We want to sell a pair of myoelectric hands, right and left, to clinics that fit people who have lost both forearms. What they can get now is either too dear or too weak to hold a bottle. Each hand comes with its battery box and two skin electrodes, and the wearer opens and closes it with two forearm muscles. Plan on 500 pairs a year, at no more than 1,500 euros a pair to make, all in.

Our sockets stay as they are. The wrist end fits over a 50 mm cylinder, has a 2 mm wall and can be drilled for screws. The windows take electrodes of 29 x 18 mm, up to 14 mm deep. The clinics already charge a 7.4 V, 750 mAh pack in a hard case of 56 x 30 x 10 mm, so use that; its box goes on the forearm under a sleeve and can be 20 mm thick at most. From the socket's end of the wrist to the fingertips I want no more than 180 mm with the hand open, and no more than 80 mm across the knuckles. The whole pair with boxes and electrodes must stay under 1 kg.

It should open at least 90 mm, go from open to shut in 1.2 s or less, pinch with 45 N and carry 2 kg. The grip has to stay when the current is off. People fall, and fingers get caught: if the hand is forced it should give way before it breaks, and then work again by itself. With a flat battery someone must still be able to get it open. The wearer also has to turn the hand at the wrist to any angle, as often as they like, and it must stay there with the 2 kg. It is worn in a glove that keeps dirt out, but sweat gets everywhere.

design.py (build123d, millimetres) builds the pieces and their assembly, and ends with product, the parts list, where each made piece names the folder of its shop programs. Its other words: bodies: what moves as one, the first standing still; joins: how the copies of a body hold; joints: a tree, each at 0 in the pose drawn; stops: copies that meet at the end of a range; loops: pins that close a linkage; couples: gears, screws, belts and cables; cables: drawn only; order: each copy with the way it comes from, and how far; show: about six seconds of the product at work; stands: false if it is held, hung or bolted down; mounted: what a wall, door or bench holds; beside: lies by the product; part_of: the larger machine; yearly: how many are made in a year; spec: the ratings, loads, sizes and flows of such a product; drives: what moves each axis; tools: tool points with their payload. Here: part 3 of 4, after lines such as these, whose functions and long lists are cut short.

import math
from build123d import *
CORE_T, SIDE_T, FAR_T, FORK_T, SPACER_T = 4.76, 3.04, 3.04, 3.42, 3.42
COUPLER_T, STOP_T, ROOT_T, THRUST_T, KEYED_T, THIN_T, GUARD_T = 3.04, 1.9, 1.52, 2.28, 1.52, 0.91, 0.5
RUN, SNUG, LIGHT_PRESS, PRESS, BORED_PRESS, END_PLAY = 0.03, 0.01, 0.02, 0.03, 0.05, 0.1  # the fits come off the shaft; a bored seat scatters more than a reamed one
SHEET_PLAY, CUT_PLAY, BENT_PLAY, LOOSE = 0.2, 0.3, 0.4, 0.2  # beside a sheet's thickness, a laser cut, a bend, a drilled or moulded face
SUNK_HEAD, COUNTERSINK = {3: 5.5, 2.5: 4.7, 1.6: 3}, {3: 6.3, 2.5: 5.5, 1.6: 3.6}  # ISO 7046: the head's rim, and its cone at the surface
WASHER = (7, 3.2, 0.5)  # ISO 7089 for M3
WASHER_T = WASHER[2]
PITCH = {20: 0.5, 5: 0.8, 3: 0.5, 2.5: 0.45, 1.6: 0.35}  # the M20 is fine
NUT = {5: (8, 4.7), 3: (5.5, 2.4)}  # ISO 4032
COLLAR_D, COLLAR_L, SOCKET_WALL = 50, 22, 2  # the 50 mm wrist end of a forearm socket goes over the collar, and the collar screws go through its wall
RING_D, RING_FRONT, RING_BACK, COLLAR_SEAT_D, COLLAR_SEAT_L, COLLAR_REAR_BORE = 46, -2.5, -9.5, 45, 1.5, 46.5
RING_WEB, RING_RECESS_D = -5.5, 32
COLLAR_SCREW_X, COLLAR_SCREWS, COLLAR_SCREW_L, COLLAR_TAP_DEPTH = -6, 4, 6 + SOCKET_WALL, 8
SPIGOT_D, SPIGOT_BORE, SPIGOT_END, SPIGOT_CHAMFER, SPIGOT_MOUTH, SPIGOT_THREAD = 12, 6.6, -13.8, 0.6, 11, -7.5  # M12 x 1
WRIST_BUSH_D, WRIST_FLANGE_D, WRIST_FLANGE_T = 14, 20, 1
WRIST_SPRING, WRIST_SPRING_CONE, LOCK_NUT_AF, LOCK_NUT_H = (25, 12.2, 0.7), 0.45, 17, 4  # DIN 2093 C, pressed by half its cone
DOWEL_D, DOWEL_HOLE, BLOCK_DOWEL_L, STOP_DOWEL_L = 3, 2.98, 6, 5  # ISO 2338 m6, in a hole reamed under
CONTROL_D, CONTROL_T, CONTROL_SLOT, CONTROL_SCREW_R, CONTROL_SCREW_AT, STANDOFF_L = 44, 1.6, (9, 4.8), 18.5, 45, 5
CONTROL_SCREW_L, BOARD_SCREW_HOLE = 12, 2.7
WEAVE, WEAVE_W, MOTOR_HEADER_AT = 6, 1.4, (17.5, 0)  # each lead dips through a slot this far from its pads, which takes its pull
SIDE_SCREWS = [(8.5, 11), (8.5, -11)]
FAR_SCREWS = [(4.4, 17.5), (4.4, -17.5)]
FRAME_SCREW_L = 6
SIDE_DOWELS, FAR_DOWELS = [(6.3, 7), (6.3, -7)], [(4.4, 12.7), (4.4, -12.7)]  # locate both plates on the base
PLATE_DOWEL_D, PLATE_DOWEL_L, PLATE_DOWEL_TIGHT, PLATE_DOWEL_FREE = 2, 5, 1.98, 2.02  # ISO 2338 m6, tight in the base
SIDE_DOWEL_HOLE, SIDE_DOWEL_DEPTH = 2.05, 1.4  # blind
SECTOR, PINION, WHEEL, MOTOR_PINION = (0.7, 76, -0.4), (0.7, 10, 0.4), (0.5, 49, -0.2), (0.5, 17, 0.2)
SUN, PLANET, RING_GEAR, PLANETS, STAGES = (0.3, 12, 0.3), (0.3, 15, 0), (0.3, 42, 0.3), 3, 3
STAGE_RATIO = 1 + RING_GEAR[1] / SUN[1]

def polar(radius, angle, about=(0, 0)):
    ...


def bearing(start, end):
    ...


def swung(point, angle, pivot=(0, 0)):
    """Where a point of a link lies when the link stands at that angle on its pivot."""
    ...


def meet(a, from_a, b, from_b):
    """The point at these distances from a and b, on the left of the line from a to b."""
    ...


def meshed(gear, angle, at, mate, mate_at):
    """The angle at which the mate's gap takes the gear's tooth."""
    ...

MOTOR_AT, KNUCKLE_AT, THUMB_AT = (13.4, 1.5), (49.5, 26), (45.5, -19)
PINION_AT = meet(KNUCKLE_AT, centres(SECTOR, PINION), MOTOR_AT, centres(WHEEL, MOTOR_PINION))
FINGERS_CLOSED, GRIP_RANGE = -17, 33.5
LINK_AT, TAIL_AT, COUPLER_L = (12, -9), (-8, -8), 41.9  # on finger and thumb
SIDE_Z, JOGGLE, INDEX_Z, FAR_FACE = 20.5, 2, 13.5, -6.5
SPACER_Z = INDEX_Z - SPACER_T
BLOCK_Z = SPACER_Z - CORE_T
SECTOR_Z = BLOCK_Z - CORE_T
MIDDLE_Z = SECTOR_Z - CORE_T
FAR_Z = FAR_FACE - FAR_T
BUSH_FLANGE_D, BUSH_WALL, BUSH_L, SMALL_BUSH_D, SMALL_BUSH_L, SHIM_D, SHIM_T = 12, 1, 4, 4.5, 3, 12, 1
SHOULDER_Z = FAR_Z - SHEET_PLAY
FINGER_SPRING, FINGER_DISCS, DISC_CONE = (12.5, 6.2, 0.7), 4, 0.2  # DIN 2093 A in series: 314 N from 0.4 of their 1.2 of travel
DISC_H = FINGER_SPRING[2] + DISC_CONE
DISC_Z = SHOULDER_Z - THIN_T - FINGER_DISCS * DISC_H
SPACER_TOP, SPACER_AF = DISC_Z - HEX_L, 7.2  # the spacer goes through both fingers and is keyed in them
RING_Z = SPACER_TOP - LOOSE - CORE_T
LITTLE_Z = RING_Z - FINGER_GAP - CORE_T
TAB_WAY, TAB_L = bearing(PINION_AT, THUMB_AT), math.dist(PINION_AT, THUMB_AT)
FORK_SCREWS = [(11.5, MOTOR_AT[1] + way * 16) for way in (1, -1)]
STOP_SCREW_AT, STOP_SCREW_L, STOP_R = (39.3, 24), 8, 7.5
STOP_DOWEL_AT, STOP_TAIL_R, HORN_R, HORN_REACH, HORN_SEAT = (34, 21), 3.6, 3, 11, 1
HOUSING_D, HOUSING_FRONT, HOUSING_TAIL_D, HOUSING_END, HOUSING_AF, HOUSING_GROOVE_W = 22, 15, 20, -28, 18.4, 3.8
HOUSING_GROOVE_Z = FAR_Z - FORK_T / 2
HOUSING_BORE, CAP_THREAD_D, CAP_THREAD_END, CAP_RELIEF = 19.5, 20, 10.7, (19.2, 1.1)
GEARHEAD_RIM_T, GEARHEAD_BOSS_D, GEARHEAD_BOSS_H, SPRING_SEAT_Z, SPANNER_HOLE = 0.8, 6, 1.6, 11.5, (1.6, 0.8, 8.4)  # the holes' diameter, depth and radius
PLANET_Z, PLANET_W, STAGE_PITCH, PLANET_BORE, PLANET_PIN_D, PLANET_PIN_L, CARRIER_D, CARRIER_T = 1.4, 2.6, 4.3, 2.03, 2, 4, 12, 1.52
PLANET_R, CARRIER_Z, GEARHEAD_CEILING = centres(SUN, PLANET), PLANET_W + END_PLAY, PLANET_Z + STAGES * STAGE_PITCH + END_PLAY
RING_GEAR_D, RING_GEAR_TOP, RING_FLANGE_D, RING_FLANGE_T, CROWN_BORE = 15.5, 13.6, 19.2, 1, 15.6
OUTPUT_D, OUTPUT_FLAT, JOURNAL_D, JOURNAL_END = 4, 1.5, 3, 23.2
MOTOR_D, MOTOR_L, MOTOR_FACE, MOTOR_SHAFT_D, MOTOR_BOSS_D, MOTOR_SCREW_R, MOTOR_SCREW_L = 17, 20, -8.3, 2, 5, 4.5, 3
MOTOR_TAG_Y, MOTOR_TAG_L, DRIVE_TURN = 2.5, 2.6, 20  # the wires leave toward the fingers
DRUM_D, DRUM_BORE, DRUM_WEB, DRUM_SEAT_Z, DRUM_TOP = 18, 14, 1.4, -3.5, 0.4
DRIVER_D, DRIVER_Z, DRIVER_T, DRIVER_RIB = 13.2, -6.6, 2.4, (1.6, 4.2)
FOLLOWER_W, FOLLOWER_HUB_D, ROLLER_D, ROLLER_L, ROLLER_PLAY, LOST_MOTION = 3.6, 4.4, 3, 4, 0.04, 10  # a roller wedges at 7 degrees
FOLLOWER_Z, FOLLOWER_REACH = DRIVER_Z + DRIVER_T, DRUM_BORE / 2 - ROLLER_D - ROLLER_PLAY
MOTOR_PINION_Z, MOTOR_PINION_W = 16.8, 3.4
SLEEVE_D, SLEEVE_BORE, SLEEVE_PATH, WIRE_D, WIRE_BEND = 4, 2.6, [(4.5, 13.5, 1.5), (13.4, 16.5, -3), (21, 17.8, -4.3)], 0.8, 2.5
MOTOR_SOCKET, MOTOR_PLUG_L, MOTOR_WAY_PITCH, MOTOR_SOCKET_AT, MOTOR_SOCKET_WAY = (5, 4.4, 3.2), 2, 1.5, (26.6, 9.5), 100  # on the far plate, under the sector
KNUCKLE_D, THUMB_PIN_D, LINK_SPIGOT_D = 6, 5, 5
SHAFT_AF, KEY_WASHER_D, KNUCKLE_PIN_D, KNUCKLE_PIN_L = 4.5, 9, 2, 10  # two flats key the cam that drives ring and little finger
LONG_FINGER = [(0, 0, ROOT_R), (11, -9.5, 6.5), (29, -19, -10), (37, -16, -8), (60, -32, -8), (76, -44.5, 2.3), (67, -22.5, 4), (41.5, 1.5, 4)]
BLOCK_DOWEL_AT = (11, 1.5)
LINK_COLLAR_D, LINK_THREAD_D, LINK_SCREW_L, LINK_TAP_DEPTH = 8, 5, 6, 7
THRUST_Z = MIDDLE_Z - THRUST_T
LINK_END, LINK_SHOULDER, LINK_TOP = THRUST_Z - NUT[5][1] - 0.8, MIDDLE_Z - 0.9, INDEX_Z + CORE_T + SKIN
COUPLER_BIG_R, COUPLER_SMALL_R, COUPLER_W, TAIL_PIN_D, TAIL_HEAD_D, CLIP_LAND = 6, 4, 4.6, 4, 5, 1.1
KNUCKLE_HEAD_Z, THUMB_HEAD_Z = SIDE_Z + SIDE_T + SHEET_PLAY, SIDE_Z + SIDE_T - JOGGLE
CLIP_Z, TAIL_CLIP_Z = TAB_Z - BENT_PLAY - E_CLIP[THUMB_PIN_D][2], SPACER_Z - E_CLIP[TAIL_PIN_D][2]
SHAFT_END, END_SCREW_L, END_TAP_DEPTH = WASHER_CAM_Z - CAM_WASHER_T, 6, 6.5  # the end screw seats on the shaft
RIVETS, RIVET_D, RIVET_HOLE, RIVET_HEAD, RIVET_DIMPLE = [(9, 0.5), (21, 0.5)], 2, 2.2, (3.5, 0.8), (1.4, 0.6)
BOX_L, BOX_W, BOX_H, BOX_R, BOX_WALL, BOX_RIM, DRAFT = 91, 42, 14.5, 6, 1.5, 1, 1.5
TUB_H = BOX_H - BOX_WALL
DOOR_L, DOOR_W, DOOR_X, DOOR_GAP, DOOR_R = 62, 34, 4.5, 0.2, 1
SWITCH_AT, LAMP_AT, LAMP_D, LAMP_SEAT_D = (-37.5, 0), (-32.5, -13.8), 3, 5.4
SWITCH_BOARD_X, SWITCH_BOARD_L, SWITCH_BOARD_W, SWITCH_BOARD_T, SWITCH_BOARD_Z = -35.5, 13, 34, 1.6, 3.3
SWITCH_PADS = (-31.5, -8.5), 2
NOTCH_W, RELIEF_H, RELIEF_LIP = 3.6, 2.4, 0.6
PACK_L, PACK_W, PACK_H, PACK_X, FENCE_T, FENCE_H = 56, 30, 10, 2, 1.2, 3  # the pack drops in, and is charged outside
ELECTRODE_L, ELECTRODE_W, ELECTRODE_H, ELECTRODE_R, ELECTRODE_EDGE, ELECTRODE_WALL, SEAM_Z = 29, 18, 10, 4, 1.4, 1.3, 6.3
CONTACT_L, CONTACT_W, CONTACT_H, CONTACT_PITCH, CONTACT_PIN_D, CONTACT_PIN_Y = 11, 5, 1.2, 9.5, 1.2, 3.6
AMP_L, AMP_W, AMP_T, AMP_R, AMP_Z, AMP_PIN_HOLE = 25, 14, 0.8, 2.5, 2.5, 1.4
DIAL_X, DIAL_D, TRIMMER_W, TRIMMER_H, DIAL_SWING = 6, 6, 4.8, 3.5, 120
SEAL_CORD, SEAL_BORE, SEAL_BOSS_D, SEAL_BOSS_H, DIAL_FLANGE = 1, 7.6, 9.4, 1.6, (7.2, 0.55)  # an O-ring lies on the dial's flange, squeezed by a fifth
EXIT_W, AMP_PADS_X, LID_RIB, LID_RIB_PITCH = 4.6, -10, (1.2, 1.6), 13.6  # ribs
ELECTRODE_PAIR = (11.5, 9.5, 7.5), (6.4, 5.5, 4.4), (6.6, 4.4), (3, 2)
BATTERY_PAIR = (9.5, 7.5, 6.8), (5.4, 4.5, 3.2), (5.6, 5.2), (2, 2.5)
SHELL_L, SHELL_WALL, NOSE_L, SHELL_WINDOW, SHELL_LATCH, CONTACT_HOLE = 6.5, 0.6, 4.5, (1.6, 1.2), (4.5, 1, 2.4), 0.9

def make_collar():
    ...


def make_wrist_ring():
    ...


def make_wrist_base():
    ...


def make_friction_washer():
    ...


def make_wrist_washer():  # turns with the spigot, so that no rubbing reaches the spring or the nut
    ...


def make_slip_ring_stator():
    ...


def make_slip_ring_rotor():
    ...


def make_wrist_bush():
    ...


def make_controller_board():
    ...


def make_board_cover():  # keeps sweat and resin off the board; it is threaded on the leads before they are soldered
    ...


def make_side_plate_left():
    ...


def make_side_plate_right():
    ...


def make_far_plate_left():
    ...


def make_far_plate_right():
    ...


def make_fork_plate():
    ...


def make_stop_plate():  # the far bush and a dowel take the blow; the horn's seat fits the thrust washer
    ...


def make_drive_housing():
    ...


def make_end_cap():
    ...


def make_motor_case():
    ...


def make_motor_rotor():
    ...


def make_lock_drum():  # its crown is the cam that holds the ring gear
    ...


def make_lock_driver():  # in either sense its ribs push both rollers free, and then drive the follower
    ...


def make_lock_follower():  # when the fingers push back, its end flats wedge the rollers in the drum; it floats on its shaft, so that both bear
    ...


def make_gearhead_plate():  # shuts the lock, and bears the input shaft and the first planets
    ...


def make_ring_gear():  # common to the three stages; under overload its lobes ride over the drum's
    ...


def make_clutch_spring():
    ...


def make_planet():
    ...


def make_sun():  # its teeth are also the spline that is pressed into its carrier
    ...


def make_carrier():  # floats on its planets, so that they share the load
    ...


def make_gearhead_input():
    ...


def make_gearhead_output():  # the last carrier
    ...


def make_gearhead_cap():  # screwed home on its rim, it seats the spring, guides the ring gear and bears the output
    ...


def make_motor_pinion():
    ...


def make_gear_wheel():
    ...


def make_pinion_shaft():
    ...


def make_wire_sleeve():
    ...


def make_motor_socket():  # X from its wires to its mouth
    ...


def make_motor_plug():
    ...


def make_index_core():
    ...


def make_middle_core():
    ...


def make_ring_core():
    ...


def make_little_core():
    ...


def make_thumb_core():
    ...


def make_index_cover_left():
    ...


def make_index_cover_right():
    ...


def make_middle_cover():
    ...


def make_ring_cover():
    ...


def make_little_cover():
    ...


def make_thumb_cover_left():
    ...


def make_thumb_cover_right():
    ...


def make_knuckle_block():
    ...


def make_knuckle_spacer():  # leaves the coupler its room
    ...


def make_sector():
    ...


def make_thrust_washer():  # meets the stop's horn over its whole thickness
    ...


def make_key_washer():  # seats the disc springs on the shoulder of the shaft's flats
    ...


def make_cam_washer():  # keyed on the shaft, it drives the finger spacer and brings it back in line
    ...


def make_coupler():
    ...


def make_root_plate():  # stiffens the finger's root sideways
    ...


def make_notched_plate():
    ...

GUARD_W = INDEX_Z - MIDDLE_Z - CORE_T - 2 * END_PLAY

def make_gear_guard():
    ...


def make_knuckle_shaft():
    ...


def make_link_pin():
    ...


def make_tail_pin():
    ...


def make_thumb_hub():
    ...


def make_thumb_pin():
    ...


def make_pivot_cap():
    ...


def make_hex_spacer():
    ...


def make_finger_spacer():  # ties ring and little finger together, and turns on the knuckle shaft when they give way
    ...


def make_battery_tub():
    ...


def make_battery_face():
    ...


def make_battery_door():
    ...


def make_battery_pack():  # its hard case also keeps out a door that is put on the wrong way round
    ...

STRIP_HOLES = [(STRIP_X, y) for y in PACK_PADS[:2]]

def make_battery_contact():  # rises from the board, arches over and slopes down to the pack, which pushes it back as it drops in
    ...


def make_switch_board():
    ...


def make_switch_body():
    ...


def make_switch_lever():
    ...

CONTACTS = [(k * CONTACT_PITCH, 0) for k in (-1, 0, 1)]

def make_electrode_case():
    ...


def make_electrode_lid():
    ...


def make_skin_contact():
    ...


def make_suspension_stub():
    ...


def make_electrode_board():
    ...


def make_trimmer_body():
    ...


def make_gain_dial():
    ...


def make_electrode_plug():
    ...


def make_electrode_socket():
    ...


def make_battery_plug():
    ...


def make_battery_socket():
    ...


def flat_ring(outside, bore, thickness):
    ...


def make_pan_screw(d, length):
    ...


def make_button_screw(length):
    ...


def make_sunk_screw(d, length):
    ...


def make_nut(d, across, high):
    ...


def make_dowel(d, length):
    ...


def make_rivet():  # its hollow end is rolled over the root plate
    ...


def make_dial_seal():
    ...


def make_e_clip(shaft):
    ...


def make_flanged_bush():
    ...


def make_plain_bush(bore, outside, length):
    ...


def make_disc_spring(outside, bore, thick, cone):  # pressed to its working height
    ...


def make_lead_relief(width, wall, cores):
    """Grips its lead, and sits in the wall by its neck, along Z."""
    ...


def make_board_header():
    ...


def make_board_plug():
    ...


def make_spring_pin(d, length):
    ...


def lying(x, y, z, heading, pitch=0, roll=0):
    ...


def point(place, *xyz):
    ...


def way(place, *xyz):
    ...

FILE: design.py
class Hand:
    """One hand as it lies: side is 1 for the left hand and -1 for the right."""

    def __init__(self, name, side, origin, yaw, pitch, roll, opened, collar_turn):
        self.name, self.side, self.opened, self.collar_turn = name, side, opened, collar_turn
        self.frame = Plane(origin, x_dir=(0, -1, 0), z_dir=(-1, 0, 0)).location * Rot(0, yaw, 0) * Rot(0, 0, pitch) * Rot(roll, 0, 0)
        self.flip = Rot(0 if side > 0 else 180, 0, 0)
        self.fingers = FINGERS_CLOSED + opened
        self.link = swung(LINK_AT, self.fingers, KNUCKLE_AT)
        self.tail = meet(THUMB_AT, math.hypot(*TAIL_AT), self.link, COUPLER_L)
        self.thumb = bearing(THUMB_AT, self.tail) - bearing((0, 0), TAIL_AT)
        self.pinion = meshed(SECTOR, self.fingers, KNUCKLE_AT, PINION, PINION_AT)
        self.output = meshed(WHEEL, self.pinion, PINION_AT, MOTOR_PINION, MOTOR_AT)
        turns = [self.output]  # of the rotor and of each carrier, as the fixed ring gear clocks them
        for _ in range(STAGES):
            turns.insert(0, (STAGE_RATIO * turns[0] + (180 * (PLANET[1] - 1) - RING_GEAR[1] * DRIVE_TURN) / SUN[1]) % (360 / SUN[1]))
        self.rotor, self.carriers = turns[0], turns[1:]
        self.planets = [(at, PLANET_Z + stage * STAGE_PITCH, meshed(SUN, turns[stage], MOTOR_AT, PLANET, at))
                        for stage in range(STAGES) for k in range(PLANETS) for at in [polar(PLANET_R, turns[stage + 1] + k * 360 / PLANETS, MOTOR_AT)]]

    def flat(self, at=(0, 0), z=0, angle=0):
        """For a plate drawn about its middle plane, or a handed piece."""
        return self.frame * Pos(*at, self.side * z) * Rot(0, 0, angle)

    def round(self, at=(0, 0), z=0, angle=0, over=False):
        """For a piece whose Z points to the thumb side, or away from it if turned over."""
        return self.flat(at, z, angle) * self.flip * Rot(180 * over, 0, 0)

    def finger(self, z, thickness=CORE_T):
        return self.flat(KNUCKLE_AT, z + thickness / 2, self.fingers)

    def on_finger(self, at, z, over=False):
        return self.round(swung(at, self.fingers, KNUCKLE_AT), z, self.fingers, over)

    def wrist(self, x=0, over=False, turn=None):
        """For a piece whose Z lies along the forearm, turned with the collar."""
        return self.frame * self.flip * Pos(x, 0, 0) * Rot(self.collar_turn if turn is None else turn, 0, 0) * Rot(0, 90, 0) * Rot(180 * over, 0, 0)

    def point(self, x, y, z):
        return point(self.frame, x, y, self.side * z)

    def way(self, x, y, z):
        return way(self.frame, x, y, self.side * z)

    def drive(self, z=0):
        """For a piece on the motor's axis that is clocked with the housing."""
        return self.round(MOTOR_AT, z, DRIVE_TURN)

    def motor_socket(self):
        return self.round(MOTOR_SOCKET_AT, FAR_FACE + MOTOR_SOCKET[2] / 2, MOTOR_SOCKET_WAY)

    def sleeve(self):
        start, middle, end = (Vector(self.point(*p)) for p in SLEEVE_PATH)
        centre = Edge.make_three_point_arc(start, middle, end).arc_center
        return Plane(centre, x_dir=start - centre, z_dir=(start - centre).cross(end - centre)).location


RIGHT = Hand("right", -1, (-51.5, -0.9, 29), 6.5, 12, 29.7, opened=7, collar_turn=8)
LEFT = Hand("left", 1, (51.5, 0.9, 28.9), 10.8, 11.6, -22.8, opened=0, collar_turn=18)
HANDS = [RIGHT, LEFT]
BOXES = [lying(-80, 112, 0, 39.5), lying(54, 72.5, 0, 228)]
ELECTRODES = [lying(-82, 68, 11.95, 30, -9) * Rot(0, 180, 0), lying(-75, 37.5, 9, 2, 0, -90), lying(68, 138, 9, 37, 0, 90), lying(109, 98, CONTACT_H, 262)]
PAIR_Z, BATTERY_PAIR_Z = ELECTRODE_PAIR[0][2] / 2, BATTERY_PAIR[0][2] / 2
PAIRS = [lying(-81, 58, 17, 165), lying(-45.5, 66, PAIR_Z, 254), lying(140, 110, PAIR_Z, 290), lying(125.5, 109, PAIR_Z, 277)]
BATTERY_SOCKETS = [lying(-54, 101, BATTERY_PAIR_Z, 218), lying(131, 55, BATTERY_PAIR_Z, -15)]
BATTERY_PLUGS = [lying(-51.5, 90.5, BATTERY_PAIR_Z, 215), lying(113, 72, BATTERY_PAIR_Z, 215)]
SWITCHES = [box * Pos(*SWITCH_AT, SWITCH_BOARD_Z + SWITCH_BOARD_T) * Rot(0, 0, -90) for box in BOXES]
TRIMMERS = [electrode * Pos(DIAL_X, 0, AMP_Z + AMP_T) for electrode in ELECTRODES]
WRIST_WASHER_X = RING_WEB - WRIST_FLANGE_T - KEYED_T
LOCK_NUT_X = WRIST_WASHER_X - WRIST_SPRING[2] - WRIST_SPRING_CONE
CONTROL_X = RING_BACK - STANDOFF_L
HEADERS = [h.wrist(CONTROL_X, over=True) * Pos(*MOTOR_HEADER_AT, CONTROL_T) * Rot(0, 0, 180) for h in HANDS]
BOX_RELIEF = Pos(BOX_RIM - BOX_L / 2, SWITCH_PADS[0][1], TUB_H - RELIEF_H / 2) * Rot(0, 90, 0)
FOLLOWERS = (RING_Z, LITTLE_Z)

if __name__ == "__main__":
    collar, wrist_ring, wrist_base, friction_washer, wrist_bush = make_collar(), make_wrist_ring(), make_wrist_base(), make_friction_washer(), make_wrist_bush()
    controller_board, fork_plate, stop_plate, drive_housing, end_cap = make_controller_board(), make_fork_plate(), make_stop_plate(), make_drive_housing(), make_end_cap()
    side_plate_right, side_plate_left, far_plate_right, far_plate_left = make_side_plate_right(), make_side_plate_left(), make_far_plate_right(), make_far_plate_left()
    motor_case, motor_rotor, lock_drum, lock_driver, lock_follower = make_motor_case(), make_motor_rotor(), make_lock_drum(), make_lock_driver(), make_lock_follower()
    gearhead_plate, gearhead_input, gearhead_output, gearhead_cap = make_gearhead_plate(), make_gearhead_input(), make_gearhead_output(), make_gearhead_cap()
    ring_gear, clutch_spring, carrier, sun, planet, planet_pin = make_ring_gear(), make_clutch_spring(), make_carrier(), make_sun(), make_planet(), make_dowel(PLANET_PIN_D, PLANET_PIN_L)
    motor_pinion, gear_wheel, pinion_shaft, sector, wire_sleeve = make_motor_pinion(), make_gear_wheel(), make_pinion_shaft(), make_sector(), make_wire_sleeve()
    board_cover, motor_socket, motor_plug = make_board_cover(), make_motor_socket(), make_motor_plug()
    index_core, middle_core, ring_core, little_core, thumb_core = make_index_core(), make_middle_core(), make_ring_core(), make_little_core(), make_thumb_core()
    index_cover_right, index_cover_left, thumb_cover_right, thumb_cover_left = make_index_cover_right(), make_index_cover_left(), make_thumb_cover_right(), make_thumb_cover_left()

    middle_cover, ring_cover, little_cover, gear_guard, pivot_cap = make_middle_cover(), make_ring_cover(), make_little_cover(), make_gear_guard(), make_pivot_cap()
    knuckle_block, knuckle_spacer, key_washer, thrust_washer, coupler = make_knuckle_block(), make_knuckle_spacer(), make_key_washer(), make_thrust_washer(), make_coupler()
    knuckle_shaft, link_pin, tail_pin, thumb_hub, thumb_pin = make_knuckle_shaft(), make_link_pin(), make_tail_pin(), make_thumb_hub(), make_thumb_pin()
    root_plate, notched_plate, hex_spacer, finger_spacer, cam_washer = make_root_plate(), make_notched_plate(), make_hex_spacer(), make_finger_spacer(), make_cam_washer()
    battery_tub, battery_face, battery_door, battery_pack = make_battery_tub(), make_battery_face(), make_battery_door(), make_battery_pack()
    switch_board, switch_body, switch_lever, battery_contact = make_switch_board(), make_switch_body(), make_switch_lever(), make_battery_contact()
    electrode_case, electrode_lid, skin_contact, suspension_stub = make_electrode_case(), make_electrode_lid(), make_skin_contact(), make_suspension_stub()
    electrode_board, trimmer_body, gain_dial, dial_seal = make_electrode_board(), make_trimmer_body(), make_gain_dial(), make_dial_seal()
    electrode_plug, electrode_socket, battery_plug, battery_socket = make_electrode_plug(), make_electrode_socket(), make_battery_plug(), make_battery_socket()
    collar_screw, link_screw, stop_screw, board_screw = make_pan_screw(3, COLLAR_SCREW_L), make_pan_screw(3, LINK_SCREW_L), make_pan_screw(3, STOP_SCREW_L), make_pan_screw(2.5, CONTROL_SCREW_L)
    side_screw, far_screw, motor_screw = make_sunk_screw(3, FRAME_SCREW_L), make_sunk_screw(2.5, FRAME_SCREW_L), make_sunk_screw(1.6, MOTOR_SCREW_L)
    end_screw, washer = make_button_screw(END_SCREW_L), flat_ring(*WASHER)
    wrist_washer, shim, standoff = make_wrist_washer(), flat_ring(SHIM_D, KNUCKLE_D + 2 * RUN, SHIM_T), flat_ring(5, BOARD_SCREW_HOLE, STANDOFF_L)
    lock_nut, link_nut, stop_nut = make_nut(SPIGOT_D, LOCK_NUT_AF, LOCK_NUT_H), make_nut(5, *NUT[5]), make_nut(3, *NUT[3])
    block_dowel, stop_dowel, plate_dowel, rivet = make_dowel(DOWEL_D, BLOCK_DOWEL_L), make_dowel(DOWEL_D, STOP_DOWEL_L), make_dowel(PLATE_DOWEL_D, PLATE_DOWEL_L), make_rivet()
    thumb_clip, tail_clip, lock_roller, knuckle_pin = make_e_clip(THUMB_PIN_D), make_e_clip(TAIL_PIN_D), make_dowel(ROLLER_D, ROLLER_L), make_spring_pin(KNUCKLE_PIN_D, KNUCKLE_PIN_L)
    flanged_bush, far_bush, small_bush = make_flanged_bush(), make_plain_bush(KNUCKLE_D, KNUCKLE_D + 2 * BUSH_WALL, BUSH_L), make_plain_bush(JOURNAL_D, SMALL_BUSH_D, SMALL_BUSH_L)
    disc_spring, wrist_spring = make_disc_spring(*FINGER_SPRING, DISC_CONE), make_disc_spring(*WRIST_SPRING, WRIST_SPRING_CONE)
    slip_ring_stator, slip_ring_rotor, board_header, board_plug = make_slip_ring_stator(), make_slip_ring_rotor(), make_board_header(), make_board_plug()
    box_relief, electrode_relief = make_lead_relief(NOTCH_W, BOX_WALL + END_PLAY, 2), make_lead_relief(EXIT_W, ELECTRODE_WALL, 3)
    collar_holes = [Rot(0, 0, k * 360 / COLLAR_SCREWS) * Pos(COLLAR_D / 2, 0, 0) * Rot(0, 90, 0) for k in range(COLLAR_SCREWS)]
    board_holes = [Pos(*polar(CONTROL_SCREW_R, turn - CONTROL_SCREW_AT)) for turn in (0, 180)]
    assembly = Compound(children=[
        *[h.wrist() * collar for h in HANDS],  # Collar
        *[h.wrist(COLLAR_SCREW_X) * hole * collar_screw for h in HANDS for hole in collar_holes],  # Collar screw
        *[h.wrist() * wrist_ring for h in HANDS],  # Wrist ring
        *[h.wrist() * wrist_bush for h in HANDS],  # Wrist bush
        *[h.wrist(RING_FRONT) * friction_washer for h in HANDS],  # Friction washer
        *[h.wrist(WRIST_WASHER_X, turn=0) * wrist_washer for h in HANDS],  # Wrist washer
        *[h.wrist(LOCK_NUT_X) * wrist_spring for h in HANDS],  # Wrist spring
        *[h.wrist(LOCK_NUT_X, over=True) * lock_nut for h in HANDS],  # Wrist nut
        *[h.wrist(RING_BACK, over=True) * hole * standoff for h in HANDS for hole in board_holes],  # Board spacer
        *[h.wrist(CONTROL_X, over=True) * controller_board for h in HANDS],  # Controller board
        *[h.wrist(CONTROL_X - CONTROL_T, over=True) * hole * board_screw for h in HANDS for hole in board_holes],  # Board screw
        *[h.wrist(-COLLAR_L, over=True) * board_cover for h in HANDS],  # Board cover
        *[h.round() * wrist_base for h in HANDS],  # Wrist base
        *[h.wrist(SPIGOT_END) * slip_ring_stator for h in HANDS],  # Slip ring stator
        *[h.wrist(SPIGOT_END) * slip_ring_rotor for h in HANDS],  # Slip ring rotor
        *[h.round(at, SIDE_Z + SIDE_DOWEL_DEPTH - PLATE_DOWEL_L) * plate_dowel for h in HANDS for at in SIDE_DOWELS],  # Side dowel
        *[h.round(at, FAR_Z - PLATE_DOWEL_L / 2) * plate_dowel for h in HANDS for at in FAR_DOWELS],  # Far dowel
        RIGHT.flat(z=SIDE_Z) * side_plate_right,  # Side plate right-1
        LEFT.flat(z=SIDE_Z) * side_plate_left,  # Side plate left-1
        RIGHT.flat(z=FAR_Z) * far_plate_right,  # Far plate right-1
        LEFT.flat(z=FAR_Z) * far_plate_left,  # Far plate left-1
        *[h.round(at, SIDE_Z + SIDE_T) * side_screw for h in HANDS for at in SIDE_SCREWS],  # Side screw
        *[h.round(at, FAR_FACE) * far_screw for h in HANDS for at in FAR_SCREWS + FORK_SCREWS],  # Far screw
        *[h.flat(z=HOUSING_GROOVE_Z) * fork_plate for h in HANDS],  # Fork plate
        *[h.flat(z=FAR_FACE + STOP_T / 2) * stop_plate for h in HANDS],  # Stop plate
        *[h.round(STOP_SCREW_AT, FAR_Z, over=True) * stop_screw for h in HANDS],  # Stop screw
        *[h.round(STOP_SCREW_AT, FAR_FACE + STOP_T) * stop_nut for h in HANDS],  # Stop nut
        *[h.round(STOP_DOWEL_AT, FAR_Z) * stop_dowel for h in HANDS],  # Stop dowel
        *[h.round(KNUCKLE_AT, SIDE_Z, over=True) * flanged_bush for h in HANDS],  # Knuckle bush
        *[h.round(KNUCKLE_AT, FAR_FACE + STOP_T - BUSH_L - SHEET_PLAY) * far_bush for h in HANDS],  # Far bush
        *[h.round(at, z) * small_bush for h in HANDS for at, z in ((MOTOR_AT, SIDE_Z), (PINION_AT, SIDE_Z), (PINION_AT, FAR_FACE - SMALL_BUSH_L))],  # Gear bush
        *[h.drive() * drive_housing for h in HANDS],  # Drive housing
        *[h.drive() * end_cap for h in HANDS],  # End cap
        *[h.drive(MOTOR_FACE) * motor_case for h in HANDS],  # Motor case
        *[h.round(MOTOR_AT, MOTOR_FACE, h.rotor) * motor_rotor for h in HANDS],  # Motor rotor
        *[h.drive() * lock_drum for h in HANDS],  # Lock drum
        *[h.round(polar(MOTOR_SCREW_R, DRIVE_TURN + turn, MOTOR_AT), MOTOR_FACE + DRUM_WEB) * motor_screw for h in HANDS for turn in (90, -90)],  # Motor screw
        *[h.round(MOTOR_AT, DRIVER_Z, h.rotor) * lock_driver for h in HANDS],  # Lock driver
        *[h.round(MOTOR_AT, FOLLOWER_Z, h.rotor) * lock_follower for h in HANDS],  # Lock follower
        *[h.round(polar(FOLLOWER_REACH + ROLLER_D / 2, h.rotor + turn, MOTOR_AT), FOLLOWER_Z) * lock_roller for h in HANDS for turn in (0, 180)],  # Lock roller
        *[h.drive(DRUM_TOP) * gearhead_plate for h in HANDS],  # Gearhead plate
        *[h.round(MOTOR_AT, angle=h.rotor) * gearhead_input for h in HANDS],  # Gearhead input
        *[h.drive() * ring_gear for h in HANDS],  # Ring gear
        *[h.drive(PLANET_Z + RING_FLANGE_T) * clutch_spring for h in HANDS],  # Clutch spring
        *[h.round(at, z, angle) * planet for h in HANDS for at, z, angle in h.planets],  # Planet
        *[h.round(at, z + STAGE_PITCH - END_PLAY - PLANET_PIN_L) * planet_pin for h in HANDS for at, z, _ in h.planets],  # Planet pin
        *[h.round(MOTOR_AT, PLANET_Z + stage * STAGE_PITCH + CARRIER_Z, h.carriers[stage]) * carrier for h in HANDS for stage in range(STAGES - 1)],  # Carrier
        *[h.round(MOTOR_AT, PLANET_Z + stage * STAGE_PITCH + CARRIER_Z, h.carriers[stage]) * sun for h in HANDS for stage in range(STAGES - 1)],  # Sun
        *[h.drive() * gearhead_cap for h in HANDS],  # Gearhead cap
        *[h.round(MOTOR_AT, angle=h.output) * gearhead_output for h in HANDS],  # Gearhead output
        *[h.round(MOTOR_AT, MOTOR_PINION_Z, h.output) * motor_pinion for h in HANDS],  # Motor pinion
        *[h.round(PINION_AT, angle=h.pinion) * gear_wheel for h in HANDS],  # Gear wheel
        *[h.round(PINION_AT, angle=h.pinion) * pinion_shaft for h in HANDS],  # Pinion shaft
        *[h.sleeve() * wire_sleeve for h in HANDS],  # Wire sleeve
        *[h.motor_socket() * motor_socket for h in HANDS],  # Motor socket
        *[h.motor_socket() * motor_plug for h in HANDS],  # Motor plug
        *[h.round(KNUCKLE_AT, angle=h.fingers) * knuckle_shaft for h in HANDS],  # Knuckle shaft
        *[h.on_finger((0, 0), INDEX_Z + CORE_T) * shim for h in HANDS],  # Knuckle shim
        *[h.finger(INDEX_Z) * index_core for h in HANDS],  # Index core
        RIGHT.finger(INDEX_Z) * index_cover_right,  # Index cover right-1
        LEFT.finger(INDEX_Z) * index_cover_left,  # Index cover left-1
        *[h.finger(SPACER_Z, SPACER_T) * knuckle_spacer for h in HANDS],  # Knuckle spacer
        *[h.finger(BLOCK_Z) * knuckle_block for h in HANDS],  # Knuckle block
        *[h.on_finger(BLOCK_DOWEL_AT, INDEX_Z - BLOCK_DOWEL_L - LOOSE) * block_dowel for h in HANDS],  # Block dowel
        *[h.finger(BLOCK_Z) * Rot(90, 0, 0) * Pos(0, 0, KNUCKLE_PIN_L / 2) * Rot(0, 0, 90) * knuckle_pin for h in HANDS],  # Knuckle pin
        *[h.finger(SECTOR_Z) * sector for h in HANDS],  # Sector
        *[h.finger(MIDDLE_Z) * middle_core for h in HANDS],  # Middle core
        *[h.finger(MIDDLE_Z) * middle_cover for h in HANDS],  # Middle cover
        *[h.finger(INDEX_Z - END_PLAY - GUARD_W, GUARD_W) * gear_guard for h in HANDS],  # Gear guard
        *[h.on_finger(LINK_AT, 0) * link_pin for h in HANDS],  # Link pin
        *[h.on_finger(LINK_AT, LINK_TOP) * washer for h in HANDS],  # Link washer
        *[h.on_finger(LINK_AT, LINK_TOP + WASHER_T) * link_screw for h in HANDS],  # Link screw
        *[h.on_finger(LINK_AT, THRUST_Z) * thrust_washer for h in HANDS],  # Thrust washer
        *[h.on_finger(LINK_AT, THRUST_Z, over=True) * link_nut for h in HANDS],  # Link nut
        *[h.on_finger((0, 0), SHOULDER_Z - THIN_T) * key_washer for h in HANDS],  # Key washer
        *[h.on_finger((0, 0), DISC_Z + (k + k % 2) * DISC_H, k % 2) * disc_spring for h in HANDS for k in reversed(range(FINGER_DISCS))],  # Disc spring
        *[h.on_finger((0, 0), SPACER_TOP) * hex_spacer for h in HANDS],  # Hex spacer
        *[h.on_finger((0, 0), 0) * finger_spacer for h in HANDS],  # Finger spacer
        *[h.on_finger((0, 0), SHAFT_END) * cam_washer for h in HANDS],  # Cam washer
        *[h.finger(RING_Z + CORE_T, ROOT_T) * notched_plate for h in HANDS],  # Notched plate
        *[h.finger(LITTLE_Z + CORE_T, ROOT_T) * root_plate for h in HANDS],  # Root plate
        *[h.on_finger(at, z + CORE_T + ROOT_T) * rivet for h in HANDS for z in FOLLOWERS for at in RIVETS],  # Rivet
        *[h.finger(RING_Z) * ring_core for h in HANDS],  # Ring core
        *[h.finger(RING_Z) * ring_cover for h in HANDS],  # Ring cover
        *[h.finger(LITTLE_Z) * little_core for h in HANDS],  # Little core
        *[h.finger(LITTLE_Z) * little_cover for h in HANDS],  # Little cover
        *[h.on_finger((0, 0), SHAFT_END - WASHER_T) * washer for h in HANDS],  # End washer
        *[h.on_finger((0, 0), SHAFT_END - WASHER_T, over=True) * end_screw for h in HANDS],  # End screw
        *[h.flat(h.link, SPACER_Z + SPACER_T / 2, bearing(h.link, h.tail)) * coupler for h in HANDS],  # Coupler
        *[h.round(h.tail) * tail_pin for h in HANDS],  # Tail pin
        *[h.round(h.tail, TAIL_CLIP_Z, bearing(h.tail, THUMB_AT)) * tail_clip for h in HANDS],  # Tail clip
        *[h.flat(THUMB_AT, INDEX_Z + CORE_T / 2, h.thumb) * thumb_core for h in HANDS],  # Thumb core
        RIGHT.flat(THUMB_AT, INDEX_Z + CORE_T / 2, RIGHT.thumb) * thumb_cover_right,  # Thumb cover right-1
        LEFT.flat(THUMB_AT, INDEX_Z + CORE_T / 2, LEFT.thumb) * thumb_cover_left,  # Thumb cover left-1
        *[h.round(THUMB_AT) * thumb_hub for h in HANDS],  # Thumb hub
        *[h.round(THUMB_AT) * thumb_pin for h in HANDS],  # Thumb pin
        *[h.round(THUMB_AT, CLIP_Z, TAB_WAY + 180) * thumb_clip for h in HANDS],  # Thumb clip
        *[h.round(at, z + END_PLAY) * pivot_cap for h in HANDS for at, z in ((KNUCKLE_AT, KNUCKLE_HEAD_Z), (THUMB_AT, THUMB_HEAD_Z))],  # Pivot cap
        *[box * battery_tub for box in BOXES],  # Battery tub
        *[box * battery_face for box in BOXES],  # Battery face
        *[box * Pos(DOOR_X, 0, 0) * battery_door for box in BOXES],  # Battery door
        *[box * Pos(PACK_X, 0, BOX_WALL) * battery_pack for box in BOXES],  # Battery pack
        *[box * Pos(0, y, 0) * battery_contact for box in BOXES for _, y in STRIP_HOLES],  # Battery contact
        *[box * Pos(0, 0, SWITCH_BOARD_Z) * switch_board for box in BOXES],  # Switch board
        *[switch * switch_body for switch in SWITCHES],  # Switch body
        *[switch * switch_lever for switch in SWITCHES],  # Switch lever
        *[place * board_header for place in HEADERS],  # Board header
        *[place * board_plug for place in HEADERS],  # Board plug
        *[box * BOX_RELIEF * box_relief for box in BOXES],  # Box relief
        *[electrode * Pos(AMP_PADS_X, 0, ELECTRODE_H - ELECTRODE_WALL) * electrode_relief for electrode in ELECTRODES],  # Electrode relief
        *[electrode * electrode_case for electrode in ELECTRODES],  # Electrode case
        *[electrode * electrode_lid for electrode in ELECTRODES],  # Electrode lid
        *[electrode * Pos(*at) * skin_contact for electrode in ELECTRODES for at in CONTACTS],  # Skin contact
        *[electrode * Rot(0, 0, turn) * Pos(ELECTRODE_L / 2, 0, SEAM_Z) * Rot(0, 90, 0) * suspension_stub for electrode in ELECTRODES for turn in (0, 180)],  # Suspension stub
        *[electrode * Pos(0, 0, AMP_Z) * electrode_board for electrode in ELECTRODES],  # Electrode board
        *[trimmer * trimmer_body for trimmer in TRIMMERS],  # Trimmer body
        *[trimmer * gain_dial for trimmer in TRIMMERS],  # Gain dial
        *[electrode * Pos(DIAL_X, 0, ELECTRODE_H - ELECTRODE_WALL - SEAL_CORD / 2) * dial_seal for electrode in ELECTRODES],  # Dial seal
        *[pair * Pos(-SHELL_L, 0, 0) * electrode_socket for pair in PAIRS],  # Electrode socket
        *[pair * Rot(0, 0, 180) * Pos(-SHELL_L, 0, 0) * electrode_plug for pair in PAIRS],  # Electrode plug
        *[place * battery_socket for place in BATTERY_SOCKETS],  # Battery socket
        *[place * battery_plug for place in BATTERY_PLUGS],  # Battery plug
    ])


# ---- The product
ALU, SHEET_ALU, STAINLESS, HARD_STAINLESS = "aluminium 6061-T6", "aluminium 5052-H32", "stainless steel 303", "stainless steel 420"
STEEL, TOUGH_STEEL, GEAR_STEEL = "mild steel S235", "alloy steel 42CrMo4", "case-hardening steel 16MnCr5"
SATIN, BLACK, SMOKE, GREY, TAN, PINK, WHITE = "aluminium", "blackened steel", "#827d76 plastic", "#8f8d88 plastic", "#b9875c plastic", "#c48c70 plastic", "#f1efe8 plastic"
LEAD, BLACK_BRONZE, DARK_PAINT = "#8e8e8c plastic", "#26231f blackened bronze", "#45423d paint"
MOTOR = "coreless DC motor 17 x 20, 7.4 V, 13500 rpm, 12 mN m and 2.4 A at stall"
SWITCH = "slide switch SPDT, 12.7 x 6.9, 4 mm travel, lever 4, 3 A"
SLIP_RING = "capsule slip ring 6.5 x 9, 4 ways of 1 A, two to a pole"
TRIMMER = "trimmer potentiometer 100k, 5 mm, with slotted and flanged dial"
BUSH_STRIP = "mild steel strip with sintered bronze and PTFE lining"


def made(name, material, finish, **more):
    return {name: {"folder": name.lower().replace(" ", "_"), "material": material, "finish": finish, **more}}


def bought(name, sold_as, material=None, finish=None, grams=None, **more):
    given = {"material": material, "finish": finish, "grams": grams}
    return {name: {"bought": sold_as, **{key: value for key, value in given.items() if value}, **more}}


def thread(male, d, start, end, pitch=None):
    return {"male": male, "d": d, "pitch": pitch or PITCH[d], "from": list(start), "to": list(end)}


def sunk_screw(name, d, length, grams):
    return bought(name, f"countersunk cross-recess screw ISO 7046 M{d}x{length}", "stainless steel 304", "stainless steel", grams,
                  threads=[thread(True, d, (0, 0, (d - COUNTERSINK[d]) / 2), (0, 0, -length))])


PIECES = {
    **made("Collar", ALU, SATIN), **made("Wrist ring", ALU, SATIN), **made("Wrist base", ALU, SATIN),
    **made("Wrist bush", "phosphor bronze", "bronze"), **made("Friction washer", "phosphor bronze", "bronze"), **made("Wrist washer", STEEL, BLACK), **made("Board cover", "TPE", GREY),
    **made("Side plate right", SHEET_ALU, SATIN), **made("Side plate left", SHEET_ALU, SATIN),
    **made("Far plate right", SHEET_ALU, SATIN), **made("Far plate left", SHEET_ALU, SATIN),
    **made("Fork plate", ALU, SATIN), **made("Stop plate", TOUGH_STEEL, BLACK), **made("End cap", "TPE", GREY),
    **made("Drive housing", ALU, SATIN, threads=[thread(False, CAP_THREAD_D, (0, 0, HOUSING_FRONT), (0, 0, CAP_THREAD_END))]),
    **made("Lock drum", GEAR_STEEL, "steel"), **made("Lock driver", "acetal (POM)", WHITE), **made("Lock follower", "tool steel O1", "steel"),
    **made("Gearhead cap", "phosphor bronze", BLACK_BRONZE, threads=[thread(True, CAP_THREAD_D, (0, 0, SPRING_SEAT_Z), (0, 0, HOUSING_FRONT - CAP_RELIEF[1]))]),
    **made("Gearhead plate", "phosphor bronze", "bronze"), **made("Ring gear", GEAR_STEEL, "steel"), **made("Clutch spring", "spring steel", "steel"), **made("Carrier", TOUGH_STEEL, "steel"),
    **made("Gearhead input", GEAR_STEEL, "steel"), **made("Sun", GEAR_STEEL, "steel"), **made("Planet", GEAR_STEEL, "steel"), **made("Gearhead output", TOUGH_STEEL, "steel"),
    **made("Motor pinion", GEAR_STEEL, BLACK), **made("Gear wheel", GEAR_STEEL, BLACK), **made("Pinion shaft", GEAR_STEEL, BLACK), **made("Sector", GEAR_STEEL, BLACK),
    **made("Index core", ALU, SATIN), **made("Middle core", ALU, SATIN), **made("Ring core", ALU, SATIN), **made("Little core", ALU, SATIN), **made("Thumb core", "stainless steel 17-4PH H1025", "stainless steel"),
    **made("Index cover right", "silicone", SMOKE), **made("Index cover left", "silicone", SMOKE), **made("Middle cover", "silicone", SMOKE), **made("Ring cover", "silicone", SMOKE),
    **made("Little cover", "silicone", SMOKE), **made("Thumb cover right", "silicone", SMOKE), **made("Thumb cover left", "silicone", SMOKE),
    **made("Knuckle block", ALU, "black anodised aluminium"), **made("Knuckle spacer", ALU, "black anodised aluminium"), **made("Key washer", TOUGH_STEEL, "nickel"),
    **made("Thrust washer", TOUGH_STEEL, BLACK), **made("Coupler", "phosphor bronze", BLACK_BRONZE), **made("Gear guard", "fabric", "black fabric"),
    **made("Root plate", STEEL, DARK_PAINT), **made("Notched plate", STEEL, DARK_PAINT),
    **made("Knuckle shaft", TOUGH_STEEL, "nickel"), **made("Link pin", TOUGH_STEEL, "nickel"), **made("Tail pin", TOUGH_STEEL, "nickel"),
    **made("Thumb pin", STAINLESS, "stainless steel"), **made("Thumb hub", "brass C360", "brass"), **made("Hex spacer", STAINLESS, "stainless steel"),
    **made("Finger spacer", HARD_STAINLESS, "stainless steel"), **made("Cam washer", HARD_STAINLESS, "stainless steel"), **made("Pivot cap", "TPE", GREY),
    **made("Battery tub", "ABS", PINK), **made("Battery face", "ABS", PINK), **made("Battery door", "ABS", TAN), **made("Battery contact", "phosphor bronze", "nickel", flexible=True),
    **made("Electrode case", "ABS", TAN), **made("Electrode lid", "ABS", TAN), **made("Skin contact", "stainless steel 316", "stainless steel"), **made("Suspension stub", "rubber EPDM", "black rubber"),
    **made("Controller board", "FR4", "green"), **made("Electrode board", "FR4", "green"), **made("Switch board", "FR4", "green"),
    **bought("Motor case", MOTOR, "steel", "nickel", 17, threads=[thread(False, 1.6, (0, y, 0), (0, y, -2.4)) for y in (MOTOR_SCREW_R, -MOTOR_SCREW_R)]),
    **bought("Motor rotor", MOTOR, "copper", "copper", 4),
    **bought("Planet pin", f"hardened dowel pin {PLANET_PIN_D} m6 x {PLANET_PIN_L}, steel, DIN 6325", "bearing steel 100Cr6", "steel", 0.1),
    **bought("Knuckle bush", "flanged composite bush 6 x 8 x 4, flange 12", BUSH_STRIP, "tin-plated steel", 1.13),
    **bought("Far bush", "wrapped composite bush 6 x 8 x 4", BUSH_STRIP, "tin-plated steel", 0.66),
    **bought("Gear bush", "wrapped composite bush 3 x 4.5 x 3", BUSH_STRIP, "tin-plated steel", 0.2),
    **bought("Disc spring", "disc spring 12.5 x 6.2 x 0.7, DIN 2093 series A, nickel-plated, pressed from 1 to 0.9, 314 N", "spring steel 51CrV4", "nickel", 0.51),
    **bought("Wrist spring", "disc spring 25 x 12.2 x 0.7, DIN 2093 series C, pressed from 1.6 to 1.15, 515 N", "spring steel 51CrV4", "phosphated, dark grey", 2.05),
    **bought("Slip ring stator", SLIP_RING, "pom", "black plastic", 0.6), **bought("Slip ring rotor", SLIP_RING, "pom", "black plastic", 0.3),
    **bought("Knuckle shim", "shim ring 6 x 12 x 1, steel, DIN 988", "steel", "steel", 0.67),
    **bought("Wrist nut", "hex lock nut M12x1, 17 across flats, 4 high", "brass", "nickel", 4.6, threads=[thread(False, SPIGOT_D, (0, 0, 0), (0, 0, LOCK_NUT_H), 1)]),
    **bought("Board spacer", f"round spacer M2.5 x {STANDOFF_L}, bore 2.7, outside 5, nylon", "pa6", "natural white nylon", 0.08),
    **bought("Lock roller", "cylindrical roller 3 x 4, DIN 5402, hardened and ground", "bearing steel 100Cr6", "steel", 0.22),
    **bought("Knuckle pin", "slotted spring pin ISO 8752 2 x 10, heavy duty, 2.82 kN", "spring steel", "oiled spring steel", 0.15),
    **bought("Collar screw", f"ISO7045 M3x{COLLAR_SCREW_L}", finish="chrome"), **bought("Link screw", f"ISO7045 M3x{LINK_SCREW_L}", finish="chrome"),
    **bought("Stop screw", f"ISO7045 M3x{STOP_SCREW_L}", finish="chrome"), **bought("Board screw", f"ISO7045 M2.5x{CONTROL_SCREW_L}"), **bought("End screw", f"ISO7380 M3x{END_SCREW_L}", finish="chrome"),
    **sunk_screw("Side screw", 3, FRAME_SCREW_L, 0.4), **sunk_screw("Far screw", 2.5, FRAME_SCREW_L, 0.27), **sunk_screw("Motor screw", 1.6, MOTOR_SCREW_L, 0.06),
    **bought("Link nut", "ISO4032 M5"), **bought("Stop nut", "ISO4032 M3"), **bought("Link washer", "ISO7089 M3"), **bought("End washer", "ISO7089 M3"),
    **bought("Stop dowel", f"ISO2338 3x{STOP_DOWEL_L}"), **bought("Block dowel", f"ISO2338 3x{BLOCK_DOWEL_L}"), **bought("Side dowel", f"ISO2338 2x{PLATE_DOWEL_L}"), **bought("Far dowel", f"ISO2338 2x{PLATE_DOWEL_L}"),
    **bought("Rivet", "semi-tubular rivet 2 x 8, DIN 6791, as set", "copper", "copper", 0.26, set=True), **bought("Thumb clip", "DIN6799 4"), **bought("Tail clip", "DIN6799 3.2"),
    **bought("Motor socket", "in-line connector socket, 2 pins, 1.5 mm pitch, 2 A", "pa6", WHITE, 0.1), **bought("Motor plug", "in-line connector plug, 2 pins, 1.5 mm pitch, 2 A", "pa6", WHITE, 0.08),
    **bought("Dial seal", f"ORING {DIAL_D}x{SEAL_CORD}", "rubber EPDM", "black rubber"),
    **bought("Box relief", "strain relief moulded on a two-core flat lead", "rubber", LEAD, 0.06), **bought("Electrode relief", "rubber grommet that slides on a three-core flat lead", "rubber", LEAD, 0.06),
    **bought("Board header", "connector header JST S2B-PH-K, 2 pins, 2 mm pitch, 2 A", "pa6", WHITE, 0.2), **bought("Board plug", "connector plug JST PHR-2, 2 pins, 2 mm pitch, 2 A", "pa6", WHITE, 0.15),
    **bought("Wire sleeve", "silicone sleeving 4 x 2.6", "silicone", WHITE, 0.2),
    **bought("Battery pack", "drop-in lithium polymer pack 2S in a hard case, 7.4 V 750 mAh, with protection and balancing board (2.8 A), thermistor and three contact pads", "lithium polymer", "#2f5fa8 plastic", 32),
    **bought("Switch body", SWITCH, "zinc steel", BLACK, 1.54), **bought("Switch lever", SWITCH, "pom", "black plastic", 0.3),
    **bought("Trimmer body", TRIMMER, "pa6", "blue plastic", 0.15), **bought("Gain dial", TRIMMER, "pa6", TAN, 0.1),
    **bought("Electrode plug", "in-line connector plug, 3 pins, 2 mm pitch, 3 A", "pa6", WHITE, 1.3), **bought("Electrode socket", "in-line connector socket, 3 pins, 2 mm pitch, 3 A", "pa6", WHITE, 1.2),
    **bought("Battery plug", "in-line connector plug, 2 shrouded contacts, 2.5 mm pitch, 3 A", "pa6", WHITE, 1.2), **bought("Battery socket", "in-line connector socket, 2 pins, 2.5 mm pitch, 3 A", "pa6", WHITE, 1.1),
}
PER_HAND = {"Collar screw": COLLAR_SCREWS, "Side dowel": 2, "Far dowel": 2, "Board spacer": 2, "Board screw": 2, "Side screw": 2, "Far screw": 4, "Gear bush": 3, "Motor screw": 2,
            "Lock roller": 2, "Planet": STAGES * PLANETS, "Planet pin": STAGES * PLANETS, "Carrier": STAGES - 1, "Sun": STAGES - 1, "Disc spring": FINGER_DISCS, "Rivet": 4, "Pivot cap": 2}
HANDED = ("Side plate", "Far plate", "Index cover", "Thumb cover")
BODIES, JOINS, JOINTS, STOPS, LOOPS, COUPLES, DRIVES, TOOLS, CABLES, ORDER = {"frame": []}, [], [], [], [], [], [], [], [], []


def copy(hand, name, number=1):
    """The name of a hand's copy of a piece."""
    if name in HANDED:
        return f"{name} {hand.name}-1"
    return f"{name}-{HANDS.index(hand) * PER_HAND.get(name, 1) + number}"


def copies(hand, *names):
    return [copy(hand, name, k + 1) for name in names for k in range(PER_HAND.get(name, 1))]


def put(names, way_in=None, travel=40, **more):
    return {"put": [names] if isinstance(names, str) else names, **({"from": way_in, "travel": travel} if way_in else {}), **more}


def group(name, *steps):
    return {"group": name, "steps": list(steps)}

def add_mechanism(h):
    one, all_of, its = (lambda name, number=1: copy(h, name, number)), (lambda *names: copies(h, *names)), (lambda word: f"{h.name} {word}")
    BODIES.update({
        its("palm"): all_of("Wrist base", "Wrist washer", "Wrist spring", "Wrist nut", "Slip ring stator", "Side plate", "Far plate", "Side screw", "Far screw", "Fork plate", "Stop plate",
                            "Stop screw", "Stop nut", "Stop dowel", "Knuckle bush", "Far bush", "Gear bush", "Drive housing", "End cap", "Motor case", "Lock drum", "Motor screw", "Gearhead cap",
                            "Gearhead plate", "Side dowel", "Far dowel", "Wire sleeve", "Motor socket", "Motor plug", "Thumb pin", "Thumb clip") + [one("Pivot cap", 2)]
        # The overload release: the spring holds the ring gear on the drum's cam. It rides over, either way and without end, at 0.55 to 0.75 N m (friction 0.08 to 0.15), where the motor asks 0.47.
        # That is about 175 N at the tips when the fingers are forced. Nothing is set, and 0.1 of wear takes 1% of the spring's force. The ring stands still until then
        + all_of("Ring gear", "Clutch spring"),
        # Ring and little finger are followers on one spacer, whose cam the disc springs press on the keyed cam washer. They give way at 0.9 to 2.1 N m, a quarter of what the knuckle pin bears,
        # and spring back in line from 17 degrees either way; a harder knock takes them over the lobes. They move with the other two until they give
        its("fingers"): all_of("Knuckle shaft", "Knuckle shim", "Index core", "Index cover", "Knuckle spacer", "Knuckle block", "Block dowel", "Knuckle pin", "Sector", "Middle core",
                               "Middle cover", "Gear guard", "Link pin", "Link washer", "Link screw", "Thrust washer", "Link nut", "Key washer", "Disc spring", "Hex spacer", "Finger spacer",
                               "Cam washer", "Notched plate", "Root plate", "Rivet", "Ring core", "Ring cover", "Little core", "Little cover", "End washer", "End screw") + [one("Pivot cap")],
        its("thumb"): all_of("Thumb core", "Thumb cover", "Thumb hub", "Tail pin", "Tail clip"),
        its("coupler"): all_of("Coupler"),
        its("pinion shaft"): all_of("Pinion shaft", "Gear wheel"),
        # The roller lock is packed with grease and runs free when driven. Driver, rollers and follower have their lost motion, and are taken as one body
        its("rotor"): all_of("Motor rotor", "Lock driver", "Lock roller", "Lock follower", "Gearhead input")})
    pressed = [("Wrist bush", "Wrist ring"), ("Lock drum", "Drive housing"), ("Knuckle pin", "Knuckle block"), ("Knuckle pin", "Knuckle shaft"), ("Block dowel", "Knuckle block"),
               ("Link pin", "Index core"), ("Thumb hub", "Thumb core"), ("Stop dowel", "Far plate"), ("Knuckle bush", "Side plate"), ("Far bush", "Far plate"), ("Far bush", "Stop plate")]
    pressed += [("Gear wheel", "Pinion shaft"), ("Finger spacer", "Ring core"), ("Finger spacer", "Little core")]
    JOINS.extend([one(a), one(b), "press"] for a, b in pressed)
    JOINS.extend([dowel, one("Wrist base"), "press"] for dowel in all_of("Side dowel", "Far dowel"))
    JOINS.extend([[one("Board header"), one("Controller board"), "solder"],
                  [one("Board plug"), one("Board header"), "press"], [one("Motor plug"), one("Motor socket"), "press"]])  # plugged in, held by friction
    JOINS.extend([one("Gear bush", k), one(plate), "press"] for k, plate in ((1, "Side plate"), (2, "Side plate"), (3, "Far plate")))
    JOINS.extend([one(a, k), one(b), "snap"] for a, k, b in (("Pivot cap", 1, "Knuckle shaft"), ("Pivot cap", 2, "Thumb pin"), ("End cap", 1, "Drive housing"), ("Board cover", 1, "Collar")))
    JOINS.extend([one(f"{digit} cover"), one(f"{digit} core"), "overmould"] for digit in ("Index", "Middle", "Ring", "Little", "Thumb"))
    JOINS.extend([one("Rivet", k + 1), one(core), "stake"] for k, core in enumerate(["Ring core"] * 2 + ["Little core"] * 2))
    # Guard and socket take contact adhesive, the slip ring retaining compound. Every screw and nut takes medium thread lock, which the joins leave out
    JOINS.extend([one(a), one(b), "glue"] for a, b in (("Gear guard", "Knuckle block"), ("Motor socket", "Far plate"), ("Slip ring stator", "Wrist base")))

    across = way(h.frame, 0, 0, 1)
    hinge = lambda name, on, moves, at, z, **more: {"name": its(name), "type": "hinge", "on": its(on), "moves": its(moves), "at": h.point(*at, z), "axis": across, **more}
    JOINTS.extend([
        # Turned by hand, all round. The spring's 515 N make it slip at 2.7 N m, where 2 kg at the fingertips ask 0.8; the nut sets less.
        {"name": its("wrist"), "type": "hinge", "on": "frame", "moves": its("palm"), "at": h.point(RING_WEB, 0, 0), "axis": h.way(1, 0, 0),
         "holds_by": [one("Friction washer"), one("Wrist base")]},
        # From the tips touching to 100 apart. With a flat battery the fingers are prised open against the overload release, which needs no setting back.
        hinge("grip", "palm", "fingers", KNUCKLE_AT, SECTOR_Z, range=[-h.opened, GRIP_RANGE - h.opened], lifted=True),
        hinge("thumb", "palm", "thumb", THUMB_AT, INDEX_Z), hinge("coupler", "fingers", "coupler", h.link, SPACER_Z + SPACER_T / 2),
        hinge("pinion shaft", "palm", "pinion shaft", PINION_AT, SECTOR_Z), hinge("rotor", "palm", "rotor", MOTOR_AT, MOTOR_FACE)])
    STOPS.append({"joint": its("grip"), "at": GRIP_RANGE - h.opened, "between": [one("Thrust washer"), one("Stop plate")]})
    LOOPS.append({"between": [its("coupler"), its("thumb")], "at": h.point(*h.tail, SPACER_Z + SPACER_T / 2), "axis": across})
    COUPLES.extend([
        {"follows": its("pinion shaft"), "drive": its("grip"), "ratio": -SECTOR[1] / PINION[1], "between": [one("Pinion shaft"), one("Sector")]},
        {"follows": its("gearhead"), "drive": its("pinion shaft"), "ratio": -WHEEL[1] / MOTOR_PINION[1], "between": [one("Motor pinion"), one("Gear wheel")]}])

    # The gearhead's three stages, from its output back to the rotor; all are packed with grease.
    shafts, suns = ["rotor", "carrier 1", "carrier 2", "gearhead"], all_of("Gearhead input", "Sun")
    carriers, beside = all_of("Carrier", "Gearhead output"), [*suns[1:], one("Motor pinion")]
    for stage in reversed(range(STAGES)):
        numbers, body = range(stage * PLANETS + 1, (stage + 1) * PLANETS + 1), shafts[stage + 1]
        BODIES[its(body)] = [carriers[stage], beside[stage], *[one("Planet pin", k) for k in numbers]]
        JOINS.extend([one("Planet pin", k), carriers[stage], "press"] for k in numbers)
        JOINTS.append(hinge(body, "palm", body, MOTOR_AT, PLANET_Z + stage * STAGE_PITCH + CARRIER_Z + CARRIER_T / 2))
        for k in numbers:
            (at, z, _), name = h.planets[k - 1], f"planet {k}"
            BODIES[its(name)] = [one("Planet", k)]
            JOINTS.append(hinge(name, body, name, at, z + PLANET_W / 2))
            COUPLES.append({"follows": its(name), "drive": its(body), "ratio": -RING_GEAR[1] / PLANET[1], "between": [one("Planet", k), one("Ring gear")], "planet": True})
        COUPLES.append({"follows": its(shafts[stage]), "drive": its(body), "ratio": STAGE_RATIO, "between": [suns[stage], one("Planet", numbers[0])], "planet": True})
    JOINS.extend([sun, carrier, "press"] for sun, carrier in zip(suns[1:], carriers))
    DRIVES.append({"joint": its("grip"), "by": all_of("Motor case", "Motor rotor"), "rated": 2.5, "peak": 8.5, "speed": 36, "brake": True})
    TOOLS.append({"on": one("Index cover"), "at": h.point(*swung(LONG_FINGER[5][:2], h.fingers, KNUCKLE_AT), INDEX_Z + CORE_T / 2), "payload_kg": 2})
